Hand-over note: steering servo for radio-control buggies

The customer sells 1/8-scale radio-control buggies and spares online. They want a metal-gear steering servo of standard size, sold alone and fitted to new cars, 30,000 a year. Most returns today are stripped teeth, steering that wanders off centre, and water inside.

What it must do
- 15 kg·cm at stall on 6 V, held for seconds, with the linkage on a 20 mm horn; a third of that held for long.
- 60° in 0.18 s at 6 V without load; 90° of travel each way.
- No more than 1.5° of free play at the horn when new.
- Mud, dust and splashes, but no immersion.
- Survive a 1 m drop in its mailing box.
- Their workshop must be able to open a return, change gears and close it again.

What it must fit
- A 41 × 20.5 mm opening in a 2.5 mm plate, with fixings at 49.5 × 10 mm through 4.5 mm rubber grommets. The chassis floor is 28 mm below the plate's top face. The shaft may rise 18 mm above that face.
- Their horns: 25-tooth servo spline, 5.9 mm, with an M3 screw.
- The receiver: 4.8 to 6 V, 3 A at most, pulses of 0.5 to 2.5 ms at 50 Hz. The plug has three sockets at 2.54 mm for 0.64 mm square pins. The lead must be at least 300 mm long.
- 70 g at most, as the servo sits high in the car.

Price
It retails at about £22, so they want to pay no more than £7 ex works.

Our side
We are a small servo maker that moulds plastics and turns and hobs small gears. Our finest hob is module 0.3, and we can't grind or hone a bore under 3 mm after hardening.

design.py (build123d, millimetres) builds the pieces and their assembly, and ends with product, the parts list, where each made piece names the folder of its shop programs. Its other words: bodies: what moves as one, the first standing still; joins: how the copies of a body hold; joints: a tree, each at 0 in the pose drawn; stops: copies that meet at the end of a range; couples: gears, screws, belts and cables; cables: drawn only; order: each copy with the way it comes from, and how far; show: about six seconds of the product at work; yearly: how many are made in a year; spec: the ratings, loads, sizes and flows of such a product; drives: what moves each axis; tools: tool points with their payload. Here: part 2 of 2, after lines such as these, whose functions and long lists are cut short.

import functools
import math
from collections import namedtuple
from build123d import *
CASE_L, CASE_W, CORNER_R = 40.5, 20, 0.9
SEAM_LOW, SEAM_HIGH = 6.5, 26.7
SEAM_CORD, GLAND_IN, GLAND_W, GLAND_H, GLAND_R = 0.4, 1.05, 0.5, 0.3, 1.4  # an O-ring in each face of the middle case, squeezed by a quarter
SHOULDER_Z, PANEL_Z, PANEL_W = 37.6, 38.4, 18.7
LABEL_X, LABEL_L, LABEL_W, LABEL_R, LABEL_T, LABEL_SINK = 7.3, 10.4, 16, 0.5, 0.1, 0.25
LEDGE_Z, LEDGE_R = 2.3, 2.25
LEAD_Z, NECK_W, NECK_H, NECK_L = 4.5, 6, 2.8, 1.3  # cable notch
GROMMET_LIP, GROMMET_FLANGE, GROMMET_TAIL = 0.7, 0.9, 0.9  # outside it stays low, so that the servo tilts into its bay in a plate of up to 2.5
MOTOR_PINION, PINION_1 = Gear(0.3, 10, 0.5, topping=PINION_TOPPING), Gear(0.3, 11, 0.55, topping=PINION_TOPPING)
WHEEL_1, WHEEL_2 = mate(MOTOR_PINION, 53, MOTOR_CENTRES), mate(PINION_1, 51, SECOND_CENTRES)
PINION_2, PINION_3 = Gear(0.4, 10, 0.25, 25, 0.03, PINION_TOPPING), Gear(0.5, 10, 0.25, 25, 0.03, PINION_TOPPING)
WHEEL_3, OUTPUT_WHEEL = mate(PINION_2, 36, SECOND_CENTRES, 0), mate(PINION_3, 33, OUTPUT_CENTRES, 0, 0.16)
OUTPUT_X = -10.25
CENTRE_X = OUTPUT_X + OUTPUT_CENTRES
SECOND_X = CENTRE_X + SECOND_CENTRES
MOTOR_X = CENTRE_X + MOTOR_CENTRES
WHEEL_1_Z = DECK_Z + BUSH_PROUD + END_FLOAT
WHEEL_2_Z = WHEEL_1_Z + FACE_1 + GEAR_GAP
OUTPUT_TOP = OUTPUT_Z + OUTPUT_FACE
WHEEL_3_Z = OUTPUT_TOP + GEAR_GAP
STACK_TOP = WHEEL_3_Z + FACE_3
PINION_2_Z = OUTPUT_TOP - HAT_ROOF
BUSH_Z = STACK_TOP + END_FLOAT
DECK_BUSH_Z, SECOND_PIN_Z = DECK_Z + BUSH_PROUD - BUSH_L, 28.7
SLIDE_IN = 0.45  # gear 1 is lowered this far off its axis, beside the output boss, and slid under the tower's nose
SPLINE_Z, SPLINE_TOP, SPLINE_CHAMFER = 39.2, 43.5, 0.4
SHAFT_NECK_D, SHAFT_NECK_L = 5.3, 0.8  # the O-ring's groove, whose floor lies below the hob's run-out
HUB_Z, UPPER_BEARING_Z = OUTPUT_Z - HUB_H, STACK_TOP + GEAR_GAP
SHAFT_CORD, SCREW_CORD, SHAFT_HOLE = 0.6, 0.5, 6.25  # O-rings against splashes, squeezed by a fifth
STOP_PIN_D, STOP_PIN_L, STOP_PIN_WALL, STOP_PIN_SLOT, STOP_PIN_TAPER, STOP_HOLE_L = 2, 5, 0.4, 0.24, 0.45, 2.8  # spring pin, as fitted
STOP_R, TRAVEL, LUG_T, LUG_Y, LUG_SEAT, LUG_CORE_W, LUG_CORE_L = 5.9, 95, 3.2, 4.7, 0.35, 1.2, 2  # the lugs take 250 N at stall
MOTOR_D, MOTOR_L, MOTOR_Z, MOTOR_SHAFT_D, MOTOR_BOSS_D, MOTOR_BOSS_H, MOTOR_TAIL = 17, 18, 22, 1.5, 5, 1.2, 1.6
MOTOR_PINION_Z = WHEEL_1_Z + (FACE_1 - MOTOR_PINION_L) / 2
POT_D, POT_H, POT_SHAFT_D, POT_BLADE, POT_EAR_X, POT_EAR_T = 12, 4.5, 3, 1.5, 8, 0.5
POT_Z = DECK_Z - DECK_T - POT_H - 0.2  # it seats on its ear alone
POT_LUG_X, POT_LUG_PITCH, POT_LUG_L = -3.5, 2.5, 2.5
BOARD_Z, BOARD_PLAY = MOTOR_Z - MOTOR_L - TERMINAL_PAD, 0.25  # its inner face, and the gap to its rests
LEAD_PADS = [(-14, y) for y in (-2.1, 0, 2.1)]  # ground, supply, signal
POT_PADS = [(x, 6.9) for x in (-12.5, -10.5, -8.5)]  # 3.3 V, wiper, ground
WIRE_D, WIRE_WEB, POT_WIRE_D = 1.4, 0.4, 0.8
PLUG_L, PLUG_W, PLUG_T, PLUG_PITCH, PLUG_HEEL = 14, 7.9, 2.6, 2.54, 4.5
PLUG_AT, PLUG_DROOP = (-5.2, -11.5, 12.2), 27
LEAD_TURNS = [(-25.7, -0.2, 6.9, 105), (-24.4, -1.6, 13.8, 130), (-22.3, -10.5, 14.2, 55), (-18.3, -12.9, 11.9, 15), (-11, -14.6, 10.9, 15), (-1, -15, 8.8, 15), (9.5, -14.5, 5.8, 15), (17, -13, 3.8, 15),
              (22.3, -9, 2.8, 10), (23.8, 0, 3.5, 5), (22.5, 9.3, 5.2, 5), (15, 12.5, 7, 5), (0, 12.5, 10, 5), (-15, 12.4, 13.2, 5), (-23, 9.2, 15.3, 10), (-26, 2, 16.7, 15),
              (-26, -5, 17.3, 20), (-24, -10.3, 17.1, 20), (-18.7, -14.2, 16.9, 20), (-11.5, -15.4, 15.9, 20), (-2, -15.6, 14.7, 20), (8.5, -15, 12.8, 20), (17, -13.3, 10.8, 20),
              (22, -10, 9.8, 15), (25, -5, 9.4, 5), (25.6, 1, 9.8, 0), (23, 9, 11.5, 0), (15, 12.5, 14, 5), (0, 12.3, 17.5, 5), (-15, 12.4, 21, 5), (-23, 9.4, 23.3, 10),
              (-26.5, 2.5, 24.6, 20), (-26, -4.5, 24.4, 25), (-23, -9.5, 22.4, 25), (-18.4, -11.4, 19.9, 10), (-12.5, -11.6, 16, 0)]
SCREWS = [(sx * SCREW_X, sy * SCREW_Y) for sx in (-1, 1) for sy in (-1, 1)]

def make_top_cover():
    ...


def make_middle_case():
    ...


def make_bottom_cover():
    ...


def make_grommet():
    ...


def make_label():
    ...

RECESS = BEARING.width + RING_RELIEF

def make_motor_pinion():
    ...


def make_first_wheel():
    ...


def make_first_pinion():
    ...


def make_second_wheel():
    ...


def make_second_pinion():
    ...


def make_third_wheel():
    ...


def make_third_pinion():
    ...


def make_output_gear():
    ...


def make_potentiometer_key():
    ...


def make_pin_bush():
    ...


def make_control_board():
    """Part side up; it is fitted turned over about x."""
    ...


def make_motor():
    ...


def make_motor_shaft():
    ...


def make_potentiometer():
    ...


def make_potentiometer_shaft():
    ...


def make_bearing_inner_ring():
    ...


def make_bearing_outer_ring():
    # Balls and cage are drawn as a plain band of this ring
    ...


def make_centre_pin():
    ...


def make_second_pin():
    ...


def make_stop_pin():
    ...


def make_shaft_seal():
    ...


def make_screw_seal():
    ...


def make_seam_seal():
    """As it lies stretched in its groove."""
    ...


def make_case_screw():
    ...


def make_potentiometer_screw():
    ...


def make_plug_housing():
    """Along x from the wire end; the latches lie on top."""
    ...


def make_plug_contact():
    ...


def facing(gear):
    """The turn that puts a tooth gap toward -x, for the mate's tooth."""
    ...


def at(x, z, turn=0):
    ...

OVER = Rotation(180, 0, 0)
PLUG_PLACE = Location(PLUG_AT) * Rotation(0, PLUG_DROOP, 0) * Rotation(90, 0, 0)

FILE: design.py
if __name__ == "__main__":
    bush, case_screw, screw_seal, contact = make_pin_bush(), make_case_screw(), make_screw_seal(), make_plug_contact()
    inner_ring, outer_ring, seam_seal = make_bearing_inner_ring(), make_bearing_outer_ring(), make_seam_seal()
    assembly = Compound(children=[
        at(0, 0) * make_middle_case(),  # Middle case-1
        at(0, 0) * make_top_cover(),  # Top cover-1
        at(0, 0) * make_bottom_cover(),  # Bottom cover-1
        at(LABEL_X, PANEL_Z - LABEL_SINK) * make_label(),  # Label-1
        at(-CASE_L / 2, LEAD_Z) * make_grommet(),  # Grommet-1
        at(MOTOR_X, MOTOR_Z) * make_motor(),  # Motor-1
        at(MOTOR_X, MOTOR_Z) * make_motor_shaft(),  # Motor shaft-1
        at(MOTOR_X, MOTOR_PINION_Z, facing(MOTOR_PINION)) * make_motor_pinion(),  # Motor pinion-1
        at(CENTRE_X, WHEEL_1_Z) * make_first_wheel(),  # First wheel-1
        at(CENTRE_X, WHEEL_1_Z) * make_first_pinion(),  # First pinion-1
        at(SECOND_X, WHEEL_2_Z, facing(WHEEL_2)) * make_second_wheel(),  # Second wheel-1
        at(SECOND_X, PINION_2_Z, facing(PINION_2)) * make_second_pinion(),  # Second pinion-1
        at(CENTRE_X, WHEEL_3_Z) * make_third_wheel(),  # Third wheel-1
        at(CENTRE_X, STACK_TOP, facing(PINION_3)) * OVER * make_third_pinion(),  # Third pinion-1
        at(OUTPUT_X, HUB_Z) * make_output_gear(),  # Output gear-1
        at(OUTPUT_X, HUB_Z + RECESS) * make_potentiometer_key(),  # Potentiometer key-1
        at(OUTPUT_X - STOP_R, OUTPUT_TOP - STOP_HOLE_L) * make_stop_pin(),  # Stop pin-1
        at(CENTRE_X, DECK_BUSH_Z) * make_centre_pin(),  # Centre pin-1
        at(SECOND_X, SECOND_PIN_Z) * make_second_pin(),  # Second pin-1
        *[at(x, z) * bush for x, z in ((CENTRE_X, BUSH_Z), (SECOND_X, BUSH_Z), (CENTRE_X, DECK_BUSH_Z))],  # Pin bush
        *[at(OUTPUT_X, z) * inner_ring for z in (HUB_Z, UPPER_BEARING_Z)],  # Bearing inner ring
        *[at(OUTPUT_X, z) * outer_ring for z in (HUB_Z, UPPER_BEARING_Z)],  # Bearing outer ring
        at(OUTPUT_X, SPLINE_Z - SHAFT_NECK_L / 2) * make_shaft_seal(),  # Shaft seal-1
        *[at(0, z) * seam_seal for z in (SEAM_HIGH - GLAND_H / 2, SEAM_LOW + GLAND_H / 2)],  # Seam seal
        at(OUTPUT_X, POT_Z) * make_potentiometer(),  # Potentiometer-1
        at(OUTPUT_X, POT_Z) * make_potentiometer_shaft(),  # Potentiometer shaft-1
        at(OUTPUT_X + POT_EAR_X, POT_Z) * OVER * make_potentiometer_screw(),  # Potentiometer screw-1
        at(0, BOARD_Z) * OVER * make_control_board(),  # Control board-1
        *[Location((x, y, LEDGE_Z)) * OVER * case_screw for x, y in SCREWS],  # Case screw
        *[Location((x, y, LEDGE_Z + 0.4 * SCREW_CORD)) * screw_seal for x, y in SCREWS],  # Screw seal
        PLUG_PLACE * make_plug_housing(),  # Plug housing-1
        *[PLUG_PLACE * Location((0, k * PLUG_PITCH, 0)) * contact for k in (-1, 0, 1)],  # Plug contact
    ])


def lead_wire(side):
    """One wire of the ribbon from its pad to its contact: side is 1 for black, 0 for red and -1 for white."""
    y, wall = -side * WIRE_D, -CASE_L / 2
    pad, contact = LEAD_PADS[1 - side], PLUG_PLACE * Location((0, side * PLUG_PITCH, 0))
    into_plug = (contact * Location((1, 0, 0))).position - contact.position
    start = [Vector(*pad, BOARD_Z + WIRE_D / 2 + 0.1), Vector(wall + NECK_L + GROMMET_FLANGE, y, LEAD_Z), Vector(wall - GROMMET_FLANGE - GROMMET_TAIL, y, LEAD_Z)]
    middle = [Vector(start[-1].X, 0, LEAD_Z), *(Vector(row[:3]) for row in LEAD_TURNS), Vector(PLUG_AT)]
    turns = []
    for before, here, after, row in zip(middle, middle[1:], middle[2:], LEAD_TURNS):
        ahead, lean = (after - before).normalized(), math.radians(row[3])
        inward = Vector(0, 0, 1).cross(ahead).normalized()
        turns.append(here + (ahead.cross(inward) * math.cos(lean) + inward * math.sin(lean)) * side * WIRE_D)
    path = [start[-1], *turns, contact.position]
    ways = [((here - before).normalized() + (after - here).normalized()).normalized() for before, here, after in zip(path, turns, path[2:])]
    points = [*start, *turns, contact.position, contact.position + into_plug * 2]
    ways = [Vector(-1, 0, 0)] * 3 + ways + [into_plug] * 2
    return [["case", list(p), list(w)] for p, w in zip(points, ways)]


def potentiometer_wire(k):
    """Over 35 long, to reach the board while it lies beside the case; folded in, the three loop round one above the other."""
    lug, (x, y) = [OUTPUT_X + POT_LUG_X, (k - 1) * POT_LUG_PITCH, POT_Z - POT_LUG_L], POT_PADS[k]
    points = [lug, [-12, lug[1] - 2.6, 11.6 - 0.9 * k], [-6, -7.2, 11.2 - k], [-1.5, -2.4, 10.7 - k], [x + 2.6, y - 2.2, 8.2 - 0.2 * k], [x, y, BOARD_Z]]
    ways = [[0, 0, -1], [0.5, -0.7, -0.3], [1, 0, -0.15], [0, 1, -0.15], [-0.8, 0.7, -0.2], [0, 0, -1]]
    return [["case", point, way] for point, way in zip(points, ways)]


def hinge(name, moves, x, z, **more):
    return {"name": name, "type": "hinge", "on": "case", "moves": moves, "at": [x, 0, z], "axis": [0, 0, 1], **more}


def mesh(follows, drive, pinion, wheel, between):
    return {"follows": follows, "drive": drive, "ratio": -wheel.teeth / pinion.teeth, "between": between}


def put(*copies, way=1, travel=20):
    return {"put": list(copies), "from": [0, 0, way], "travel": travel}


def greased(step):
    """Teeth, bore and end faces take grease before the piece goes in."""
    return {**step, "grease": GREASE}


def made(folder, material, finish):
    return {"folder": folder, "material": material, "finish": finish}


STALL_TORQUE, HORN_R = 1.47, 20  # N m at 6 V: at the 2.4 A that lead and bridge pass, 8 mN m through 292:1 and four greased stages of 90% give 1.53
CASE_BLACK, BRASS, PINION_STEEL = "#3a3c3c plastic", "brass C360", "case-hardening steel 16MnCr5"
WHEEL_STEEL = "stainless steel 17-4PH, aged H1025"  # yields at 1000 MPa; cut as bought
GREASE = "lithium PAO gear grease with PTFE, NLGI 2, safe on plastics and NBR, 0.3 g in all"  # its film isn't drawn
MOTOR = "brushed DC motor 17 x 18, knurled shaft 1.5, locating hole in its face, 6 V, 16500 rpm, stall 8.5 mN m at 2.55 A"
POTENTIOMETER = "servo potentiometer 12 mm, 5k linear, 210 degrees, blade shaft"
BALL_BEARING = "ball bearing MR106 6 x 10 x 2.5"
PLUG = "3-way servo plug, 2.54 mm, with crimp sockets, 6 V 3 A"

product = {
    "name": "15 kg cm metal gear steering servo",
    "yearly": 30000,
    "pieces": {
        "Middle case": made("middle_case", "PA6-GF30", CASE_BLACK),
        "Top cover": made("top_cover", "PA6-GF30", CASE_BLACK),
        "Bottom cover": made("bottom_cover", "PA6-GF30", CASE_BLACK),
        "Label": made("label", "PET", "#5c667c plastic"),
        "Grommet": made("grommet", "TPE", "black rubber"),
        "Motor pinion": made("motor_pinion", "free-cutting steel 11SMnPb30", "steel"),
        "First wheel": made("first_wheel", BRASS, "brass"),
        "First pinion": made("first_pinion", PINION_STEEL, "steel"),
        "Second wheel": made("second_wheel", WHEEL_STEEL, "steel"),
        "Second pinion": made("second_pinion", PINION_STEEL, "steel"),
        "Third wheel": made("third_wheel", WHEEL_STEEL, "steel"),
        "Third pinion": made("third_pinion", PINION_STEEL, "steel"),
        "Output gear": made("output_gear", WHEEL_STEEL, "steel"),
        "Potentiometer key": made("potentiometer_key", "acetal (POM)", "white plastic"),
        "Pin bush": made("pin_bush", BRASS, "brass"),
        "Control board": made("control_board", "FR4", "green"),
        "Motor": {"bought": MOTOR, "material": "steel", "finish": "zinc steel", "grams": 16.5},
        "Motor shaft": {"bought": MOTOR, "material": "steel", "finish": "steel", "grams": 0.3},
        "Potentiometer": {"bought": POTENTIOMETER, "material": "PBT-GF30", "finish": "dark green plastic", "grams": 1.1},
        "Potentiometer shaft": {"bought": POTENTIOMETER, "material": "brass", "finish": "nickel", "grams": 0.7},
        "Bearing inner ring": {"bought": BALL_BEARING, "material": "bearing steel", "finish": "ground steel", "grams": 0.18},
        "Bearing outer ring": {"bought": BALL_BEARING, "material": "bearing steel", "finish": "ground steel", "grams": 0.38},
        "Centre pin": {"bought": "hardened dowel pin 2 m6 x 15, steel, ISO 8734", "material": "hardened steel, 60 HRC", "finish": "ground steel", "grams": 0.37},
        "Second pin": {"bought": "hardened dowel pin 2 m6 x 8, steel, ISO 8734", "material": "hardened steel, 60 HRC", "finish": "ground steel", "grams": 0.2},
        "Stop pin": {"bought": "slotted spring pin ISO 8752 2 x 5, heavy duty, 2.82 kN", "material": "spring steel", "finish": "blackened steel", "grams": 0.07},
        "Shaft seal": {"bought": "ORING 5.3x0.6", "material": "rubber NBR"},
        "Seam seal": {"bought": "O-ring 34 x 0.4, 70 Shore A, stretched 3% into its groove", "material": "rubber NBR", "finish": "black rubber", "grams": 0.02},
        "Screw seal": {"bought": "ORING 2x0.5", "material": "rubber NBR"},
        "Case screw": {"bought": "TAPPING 2x30", "finish": "blackened steel"},
        "Potentiometer screw": {"bought": "TAPPING 1.7x4"},
        "Plug housing": {"bought": PLUG, "material": "PBT-GF30", "finish": CASE_BLACK, "grams": 0.2},
        "Plug contact": {"bought": PLUG, "material": "phosphor bronze", "finish": "gold", "grams": 0.07},
    },
    "bodies": {
        "case": ["Middle case-1"],
        "output": ["Output gear-1", "Stop pin-1", "Bearing inner ring-2", "Bearing outer ring-1", "Potentiometer key-1", "Potentiometer shaft-1"],
        "third gear": ["Third wheel-1", "Third pinion-1"],
        "second gear": ["Second wheel-1", "Second pinion-1"],
        "first gear": ["First wheel-1", "First pinion-1"],
        "rotor": ["Motor shaft-1", "Motor pinion-1"],
    },
    "joins": [
        ["Motor pinion-1", "Motor shaft-1", "press"],
        ["First pinion-1", "First wheel-1", "press"],
        ["Second pinion-1", "Second wheel-1", "press"],
        ["Third pinion-1", "Third wheel-1", "press"],
        ["Stop pin-1", "Output gear-1", "press"],
        ["Bearing outer ring-1", "Output gear-1", "press"],
        ["Potentiometer key-1", "Output gear-1", "press"],
        ["Pin bush-1", "Top cover-1", "press"],
        ["Pin bush-2", "Top cover-1", "press"],
        ["Pin bush-3", "Middle case-1", "press"],
        ["Motor-1", "Middle case-1", "glue"],
        ["Control board-1", "Motor-1", "solder"],
        ["Label-1", "Top cover-1", "glue"],
    ],
    "joints": [
        hinge("output", "output", OUTPUT_X, OUTPUT_TOP, range=[-TRAVEL, TRAVEL]),
        hinge("third gear", "third gear", CENTRE_X, WHEEL_3_Z),
        hinge("second gear", "second gear", SECOND_X, OUTPUT_TOP),
        hinge("first gear", "first gear", CENTRE_X, WHEEL_2_Z),
        hinge("rotor", "rotor", MOTOR_X, MOTOR_Z),
    ],
    "stops": [{"joint": "output", "at": end, "between": ["Stop pin-1", "Top cover-1"]} for end in (-TRAVEL, TRAVEL)],
    "couples": [
        mesh("third gear", "output", PINION_3, OUTPUT_WHEEL, ["Third pinion-1", "Output gear-1"]),
        mesh("second gear", "third gear", PINION_2, WHEEL_3, ["Second pinion-1", "Third wheel-1"]),
        mesh("first gear", "second gear", PINION_1, WHEEL_2, ["First pinion-1", "Second wheel-1"]),
        mesh("rotor", "first gear", MOTOR_PINION, WHEEL_1, ["Motor pinion-1", "First wheel-1"]),
    ],
    # The rating is the stall torque; a third of it can be held for long. 0.18 s for 60 degrees.
    "drives": [{"joint": "output", "by": ["Motor-1", "Motor shaft-1"], "rated": 0.5, "peak": STALL_TORQUE, "speed": 330, "brake": False}],
    "tools": [{"on": "Output gear-1", "at": [OUTPUT_X + HORN_R, 0, SPLINE_TOP], "payload_kg": 7.5}],
    # Rails: +6V from the receiver (4.8 to 6 V, 2.4 A at stall) by the red wire, back by the black one, both 22 AWG;
    #        +3V3 (10 mA) from regulator U2, for controller U1 and the potentiometer.
    # Motor: bridge Q1 to Q4 (4 A), soldered straight to its terminals. Command: the white wire, to U1's interrupt input.
    # Potentiometer: three 28 AWG wires to ground, U1's analogue input and +3V3.
    # Each wire's bared end goes through its hole in the board or round its lug, and is soldered; the ends aren't drawn
    # U1 is programmed and trimmed through its three test pads: it closes the loop, limits the travel to 90 degrees each way, brakes the motor before a reversal and cuts back a long stall.
    # There is no brake and no stop button: cutting the receiver's supply frees the shaft.
    "cables": [
        *[{"d": WIRE_D, "finish": colour, "through": lead_wire(side)} for side, colour in ((1, "black plastic"), (0, "#d8303c plastic"), (-1, "white plastic"))],
        *[{"d": POT_WIRE_D, "finish": colour, "through": potentiometer_wire(k)} for k, colour in enumerate(("red plastic", "blue plastic", "brown plastic"))],
    ],
    "order": [
        put("Middle case-1"),
        put("Pin bush-3"),
        {"group": "motor", "steps": [put("Motor-1", "Motor shaft-1"), put("Motor pinion-1", travel=5)]},
        put("@motor", way=-1, travel=25),
        # The potentiometer goes in with its three wires on, and set to mid-travel; its screw is left half a turn slack until the top cover is on
        put("Potentiometer-1", "Potentiometer shaft-1", way=-1, travel=30),
        put("Potentiometer screw-1", way=-1),
        {"group": "first gear", "steps": [put("First wheel-1"), put("First pinion-1", travel=5)]},
        greased({"put": ["@first gear"], "path": [[-SLIDE_IN, 0, 0], [0, 0, 15]]}),
        put("Centre pin-1", "Second pin-1"),
        {"group": "second gear", "steps": [put("Second wheel-1"), put("Second pinion-1", travel=5)]},
        greased(put("@second gear")),
        {"group": "output gear", "steps": [put("Output gear-1"), put("Stop pin-1"), put("Potentiometer key-1", way=-1, travel=8),
                                           put("Bearing inner ring-1", "Bearing outer ring-1", way=-1, travel=5)]},
        greased(put("@output gear")),
        {"group": "third gear", "steps": [put("Third wheel-1"), put("Third pinion-1", way=-1, travel=5)]},
        greased(put("@third gear")),
        put("Bearing inner ring-2", "Bearing outer ring-2"),
        greased(put("Shaft seal-1")),
        put("Seam seal-1"),
        {"group": "top cover", "steps": [put("Top cover-1"), put("Pin bush-1", "Pin bush-2", way=-1)]},
        put("@top cover"),
        put("Seam seal-2", way=-1),
        # With the board beside the case, the potentiometer's wires and the lead, threaded through its grommet, are soldered on; the wires are then folded in
        put("Control board-1", way=-1),
        put("Grommet-1", way=-1),
        put("Bottom cover-1", way=-1),
        # Each screw carries its O-ring
        *[{"group": f"screw {k}", "steps": [put(f"Case screw-{k}"), put(f"Screw seal-{k}", travel=35)]} for k in range(1, len(SCREWS) + 1)],
        *[put(f"@screw {k}", way=-1, travel=35) for k in range(1, len(SCREWS) + 1)],
        put("Label-1"),
        # The contacts are crimped on the lead and latched into the housing, which then only lies tucked behind the turns
        {"put": ["Plug housing-1", "Plug contact-1", "Plug contact-2", "Plug contact-3"], "from": [0, -1, 0], "travel": 20},
    ],
    "show": [{"move": {"output": 60}, "seconds": 1}, {"move": {"output": -60}, "seconds": 1.4}, {"move": {"output": 90}, "seconds": 1.4},
             {"move": {"output": -90}, "seconds": 1.5}, {"move": {"output": 0}, "seconds": 1}],
    "spec": {
        "grams": 58,
        "volts": 6,
        "loads": [{"joint": "output", "newton_metres": STALL_TORQUE},
                  {"on": "Output gear-1", "newtons": 1000 * STALL_TORQUE / HORN_R, "way": [0, 1, 0], "at": [OUTPUT_X, 0, SPLINE_TOP - 1.5]}],
        "mates": [["Output gear-1", "M3"]],
    },
}
